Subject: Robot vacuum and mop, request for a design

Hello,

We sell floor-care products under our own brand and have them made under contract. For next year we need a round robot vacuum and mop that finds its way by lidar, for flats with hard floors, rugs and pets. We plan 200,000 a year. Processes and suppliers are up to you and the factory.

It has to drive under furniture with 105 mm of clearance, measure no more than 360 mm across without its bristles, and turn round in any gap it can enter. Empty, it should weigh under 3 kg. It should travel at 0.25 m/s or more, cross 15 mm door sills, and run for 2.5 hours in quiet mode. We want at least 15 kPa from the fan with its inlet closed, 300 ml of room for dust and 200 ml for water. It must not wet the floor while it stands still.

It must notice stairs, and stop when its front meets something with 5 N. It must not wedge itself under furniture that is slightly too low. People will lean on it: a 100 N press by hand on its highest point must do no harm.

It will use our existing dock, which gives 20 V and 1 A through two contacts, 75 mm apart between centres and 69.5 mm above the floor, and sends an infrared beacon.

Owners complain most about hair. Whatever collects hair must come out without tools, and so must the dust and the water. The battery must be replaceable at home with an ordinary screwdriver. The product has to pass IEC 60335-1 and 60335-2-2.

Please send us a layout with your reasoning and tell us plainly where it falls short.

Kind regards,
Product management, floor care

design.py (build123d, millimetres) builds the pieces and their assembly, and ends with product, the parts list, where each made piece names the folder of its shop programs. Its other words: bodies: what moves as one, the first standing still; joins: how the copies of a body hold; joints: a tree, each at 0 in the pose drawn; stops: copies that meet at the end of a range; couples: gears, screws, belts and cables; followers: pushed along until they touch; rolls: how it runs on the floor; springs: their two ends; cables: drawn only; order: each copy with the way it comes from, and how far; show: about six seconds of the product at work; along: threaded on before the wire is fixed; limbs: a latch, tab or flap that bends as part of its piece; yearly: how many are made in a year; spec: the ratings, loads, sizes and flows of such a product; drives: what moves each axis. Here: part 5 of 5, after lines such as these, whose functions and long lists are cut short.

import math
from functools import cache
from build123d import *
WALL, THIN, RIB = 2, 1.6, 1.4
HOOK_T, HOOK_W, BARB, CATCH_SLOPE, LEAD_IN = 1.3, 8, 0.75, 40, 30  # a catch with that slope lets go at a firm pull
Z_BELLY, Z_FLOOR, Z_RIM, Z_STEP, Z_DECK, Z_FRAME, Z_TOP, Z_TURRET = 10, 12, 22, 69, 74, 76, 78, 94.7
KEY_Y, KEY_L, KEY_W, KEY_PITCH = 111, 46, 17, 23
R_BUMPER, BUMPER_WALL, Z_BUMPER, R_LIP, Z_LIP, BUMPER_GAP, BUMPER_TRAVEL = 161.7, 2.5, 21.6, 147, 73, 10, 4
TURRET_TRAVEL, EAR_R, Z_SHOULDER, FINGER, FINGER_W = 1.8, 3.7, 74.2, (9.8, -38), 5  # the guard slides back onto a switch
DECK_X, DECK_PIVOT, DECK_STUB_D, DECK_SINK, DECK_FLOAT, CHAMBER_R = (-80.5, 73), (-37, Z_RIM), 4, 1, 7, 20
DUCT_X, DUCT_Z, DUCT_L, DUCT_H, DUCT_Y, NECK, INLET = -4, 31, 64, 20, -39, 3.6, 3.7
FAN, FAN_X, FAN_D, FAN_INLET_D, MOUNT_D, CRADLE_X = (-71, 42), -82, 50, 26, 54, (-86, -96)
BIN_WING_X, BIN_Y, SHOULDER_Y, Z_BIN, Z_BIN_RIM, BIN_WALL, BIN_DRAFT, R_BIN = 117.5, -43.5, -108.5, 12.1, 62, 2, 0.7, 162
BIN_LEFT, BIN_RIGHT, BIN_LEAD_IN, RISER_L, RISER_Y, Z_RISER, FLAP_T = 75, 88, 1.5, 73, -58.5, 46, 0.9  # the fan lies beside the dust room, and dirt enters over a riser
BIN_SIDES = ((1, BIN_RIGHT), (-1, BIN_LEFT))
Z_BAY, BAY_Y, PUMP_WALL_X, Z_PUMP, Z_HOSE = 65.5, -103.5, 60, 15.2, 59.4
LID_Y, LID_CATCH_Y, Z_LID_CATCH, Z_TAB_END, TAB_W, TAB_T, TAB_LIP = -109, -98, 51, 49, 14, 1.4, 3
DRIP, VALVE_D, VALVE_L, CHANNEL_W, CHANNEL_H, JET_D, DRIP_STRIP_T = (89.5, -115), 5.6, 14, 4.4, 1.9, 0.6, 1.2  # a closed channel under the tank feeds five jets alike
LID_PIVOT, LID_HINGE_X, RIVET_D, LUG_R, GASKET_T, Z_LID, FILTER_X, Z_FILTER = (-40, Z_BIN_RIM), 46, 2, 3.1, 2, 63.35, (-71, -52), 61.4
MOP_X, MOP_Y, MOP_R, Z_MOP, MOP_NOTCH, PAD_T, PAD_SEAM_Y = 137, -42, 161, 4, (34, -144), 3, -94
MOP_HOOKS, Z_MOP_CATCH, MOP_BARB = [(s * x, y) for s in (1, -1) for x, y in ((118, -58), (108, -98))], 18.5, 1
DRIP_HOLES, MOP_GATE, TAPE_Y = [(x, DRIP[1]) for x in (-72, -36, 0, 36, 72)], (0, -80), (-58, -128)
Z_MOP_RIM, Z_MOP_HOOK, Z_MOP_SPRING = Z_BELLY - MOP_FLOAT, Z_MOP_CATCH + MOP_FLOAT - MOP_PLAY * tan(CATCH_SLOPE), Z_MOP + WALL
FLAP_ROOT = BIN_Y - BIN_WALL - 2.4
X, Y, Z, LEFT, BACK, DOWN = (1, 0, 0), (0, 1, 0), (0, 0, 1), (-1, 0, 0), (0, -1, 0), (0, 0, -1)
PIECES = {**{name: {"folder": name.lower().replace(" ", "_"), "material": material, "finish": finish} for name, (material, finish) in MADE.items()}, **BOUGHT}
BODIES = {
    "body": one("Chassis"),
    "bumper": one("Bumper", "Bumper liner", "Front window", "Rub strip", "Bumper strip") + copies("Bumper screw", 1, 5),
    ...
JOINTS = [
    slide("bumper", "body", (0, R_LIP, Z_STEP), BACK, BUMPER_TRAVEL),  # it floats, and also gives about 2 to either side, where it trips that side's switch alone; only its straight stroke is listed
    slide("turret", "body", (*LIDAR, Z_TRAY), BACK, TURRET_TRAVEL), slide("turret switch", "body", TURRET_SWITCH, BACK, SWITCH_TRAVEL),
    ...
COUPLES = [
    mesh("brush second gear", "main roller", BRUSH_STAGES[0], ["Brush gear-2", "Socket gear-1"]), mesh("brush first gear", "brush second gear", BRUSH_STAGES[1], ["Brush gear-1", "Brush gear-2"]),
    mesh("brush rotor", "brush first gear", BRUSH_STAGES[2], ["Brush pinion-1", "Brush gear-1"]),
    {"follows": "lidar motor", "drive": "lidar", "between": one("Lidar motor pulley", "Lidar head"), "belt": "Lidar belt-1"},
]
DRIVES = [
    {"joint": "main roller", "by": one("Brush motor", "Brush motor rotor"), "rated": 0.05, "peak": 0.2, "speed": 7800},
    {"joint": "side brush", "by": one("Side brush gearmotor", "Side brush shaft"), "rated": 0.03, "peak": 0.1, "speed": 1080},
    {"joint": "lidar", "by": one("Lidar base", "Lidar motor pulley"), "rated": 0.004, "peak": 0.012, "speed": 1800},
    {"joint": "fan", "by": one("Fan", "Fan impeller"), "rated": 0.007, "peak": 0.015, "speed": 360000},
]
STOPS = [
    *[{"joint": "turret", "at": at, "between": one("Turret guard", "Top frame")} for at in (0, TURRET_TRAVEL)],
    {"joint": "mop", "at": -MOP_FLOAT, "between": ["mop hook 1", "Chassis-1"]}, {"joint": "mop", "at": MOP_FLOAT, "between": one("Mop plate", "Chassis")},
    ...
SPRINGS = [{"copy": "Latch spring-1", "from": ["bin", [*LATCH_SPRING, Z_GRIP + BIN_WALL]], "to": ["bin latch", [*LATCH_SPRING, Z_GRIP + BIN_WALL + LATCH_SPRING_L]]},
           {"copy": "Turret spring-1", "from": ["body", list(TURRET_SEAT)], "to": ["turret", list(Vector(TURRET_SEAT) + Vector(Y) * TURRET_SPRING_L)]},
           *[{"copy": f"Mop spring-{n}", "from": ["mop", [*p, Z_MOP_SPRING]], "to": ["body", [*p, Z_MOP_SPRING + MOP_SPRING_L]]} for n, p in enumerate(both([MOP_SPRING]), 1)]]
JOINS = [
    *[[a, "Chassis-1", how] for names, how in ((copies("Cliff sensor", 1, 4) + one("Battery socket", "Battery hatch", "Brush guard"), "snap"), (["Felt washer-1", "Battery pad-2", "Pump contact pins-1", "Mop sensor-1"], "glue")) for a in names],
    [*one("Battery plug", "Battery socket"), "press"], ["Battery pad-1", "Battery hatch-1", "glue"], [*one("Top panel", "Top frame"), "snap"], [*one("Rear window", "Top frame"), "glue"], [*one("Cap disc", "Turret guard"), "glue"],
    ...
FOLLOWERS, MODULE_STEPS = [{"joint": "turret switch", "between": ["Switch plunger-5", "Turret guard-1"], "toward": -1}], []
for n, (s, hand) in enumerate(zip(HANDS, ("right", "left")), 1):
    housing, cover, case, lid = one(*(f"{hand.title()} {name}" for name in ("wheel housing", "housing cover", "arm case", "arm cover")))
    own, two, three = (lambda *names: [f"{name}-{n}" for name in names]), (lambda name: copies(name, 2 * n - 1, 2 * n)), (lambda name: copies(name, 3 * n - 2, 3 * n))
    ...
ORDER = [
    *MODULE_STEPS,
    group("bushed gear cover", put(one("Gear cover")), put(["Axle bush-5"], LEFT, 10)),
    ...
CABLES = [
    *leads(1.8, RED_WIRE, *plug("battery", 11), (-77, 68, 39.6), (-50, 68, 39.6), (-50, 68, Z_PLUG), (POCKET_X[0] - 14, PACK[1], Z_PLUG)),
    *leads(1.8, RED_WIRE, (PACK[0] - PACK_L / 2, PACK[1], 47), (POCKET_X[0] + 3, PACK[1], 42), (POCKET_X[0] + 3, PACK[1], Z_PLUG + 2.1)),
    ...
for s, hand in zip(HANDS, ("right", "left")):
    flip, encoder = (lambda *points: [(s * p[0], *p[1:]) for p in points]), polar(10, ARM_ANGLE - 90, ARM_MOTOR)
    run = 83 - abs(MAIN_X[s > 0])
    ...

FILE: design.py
product = {
    "name": "Robot vacuum and mop with lidar",
    "yearly": 200000,
    "pieces": PIECES, "bodies": BODIES, "joins": JOINS, "joints": JOINTS, "stops": STOPS, "couples": COUPLES, "followers": FOLLOWERS, "springs": SPRINGS, "drives": DRIVES,
    "limbs": [{"name": "inlet flap", "of": "Inlet flap-1", "box": [[-RISER_L, RISER_Y - 5, Z_RISER - 1], [RISER_L, FLAP_ROOT, Z_RISER + 2]], "at": [DUCT_X, FLAP_ROOT, Z_RISER + FLAP_T / 2], "axis": list(LEFT), "range": [0, 70]},
              *[{"name": f"{hand} lid tab", "of": "Bin lid-1", "box": [[s * (half + 2.2) - 2.7, LID_CATCH_Y - TAB_W, Z_TAB_END - TAB_LIP - 1], [s * (half + 2.2) + 2.7, LID_CATCH_Y + TAB_W, Z_LID - 0.4]],
                 "at": [s * (half + 0.7), LID_CATCH_Y, Z_LID - 0.4], "axis": [0, -s, 0], "range": [0, 5.5]} for hand, (s, half) in zip(("right", "left"), BIN_SIDES)],
              *[{"name": f"mop hook {n}", "of": "Mop plate-1", "box": [[x - 2, y - HOOK_W / 2 - 1, Z_MOP + WALL + 0.4], [x + 2, y + HOOK_W / 2 + 1, Z_MOP_HOOK + 6]], "at": [x - math.copysign(HOOK_T / 2, x), y, Z_MOP + WALL + 0.4],
                 "axis": [0, -math.copysign(1, x), 0], "range": [0, 4]} for n, (x, y) in enumerate(MOP_HOOKS, 1)],
              *[{"name": f"{name} key", "of": "Key pad-1", "box": [[s * KEY_PITCH / 2 - 7, -5.5, -4], [s * KEY_PITCH / 2 + 7, 5.5, 3]], "at": [s * (KEY_PITCH / 2 - 7), KEY_Y, Z_TOP - 0.7], "axis": [0, s, 0], "range": [0, 3.6]}
                for name, s in (("home", 1), ("start", -1))]],
    "rolls": {"along": list(Y), "wheels": [["right wheel", "Tyre-1"], ["left wheel", "Tyre-2"], ["caster roller", "Caster roller-1"]]},
    "cables": CABLES,
    "order": ORDER,
    "show": [{"move": {"lidar": 360, "fan": 1440}, "seconds": 1, "steady": True},
             {"move": {"roll": 300, "lidar": 1440, "fan": 5760, "side brush": 1080, "main roller": -2160}, "seconds": 3, "steady": True},
             {"move": {"bumper": BUMPER_TRAVEL, "turret": TURRET_TRAVEL, "brush float": DECK_FLOAT, "lidar": 1620, "side brush": 1260, "main roller": -2520}, "seconds": 0.5},
             {"move": {"roll": 180, "bumper": 0, "turret": 0, "brush float": 0, "lidar": 2160, "fan": 8640, "side brush": 1800, "main roller": -3600}, "seconds": 1.5}],
    "spec": {"size": [329, 325, 94.7], "grams": 2550, "volts": 14.4, "watts": 18, "run_hours": 2.5,
             "flows": [{"of": "air", "in": [DUCT_X, DUCT_Y + 12, DUCT_Z], "out": [FILTER_X[1] + 6, *FAN], "open": {"inlet flap": 60}, "bore": 10},
                       {"of": "air", "in": [FILTER_X[0] - 2, *FAN], "out": [FAN_X - 26, FAN[0], FAN[1] + FAN_D / 2 - 4], "bore": 3},
                       {"of": "water", "in": [*DRIP, Z_PUMP - 0.7], "out": [*DRIP_HOLES[0], Z_BIN - DRIP_STRIP_T + 0.3], "bore": 0.5}]},
}
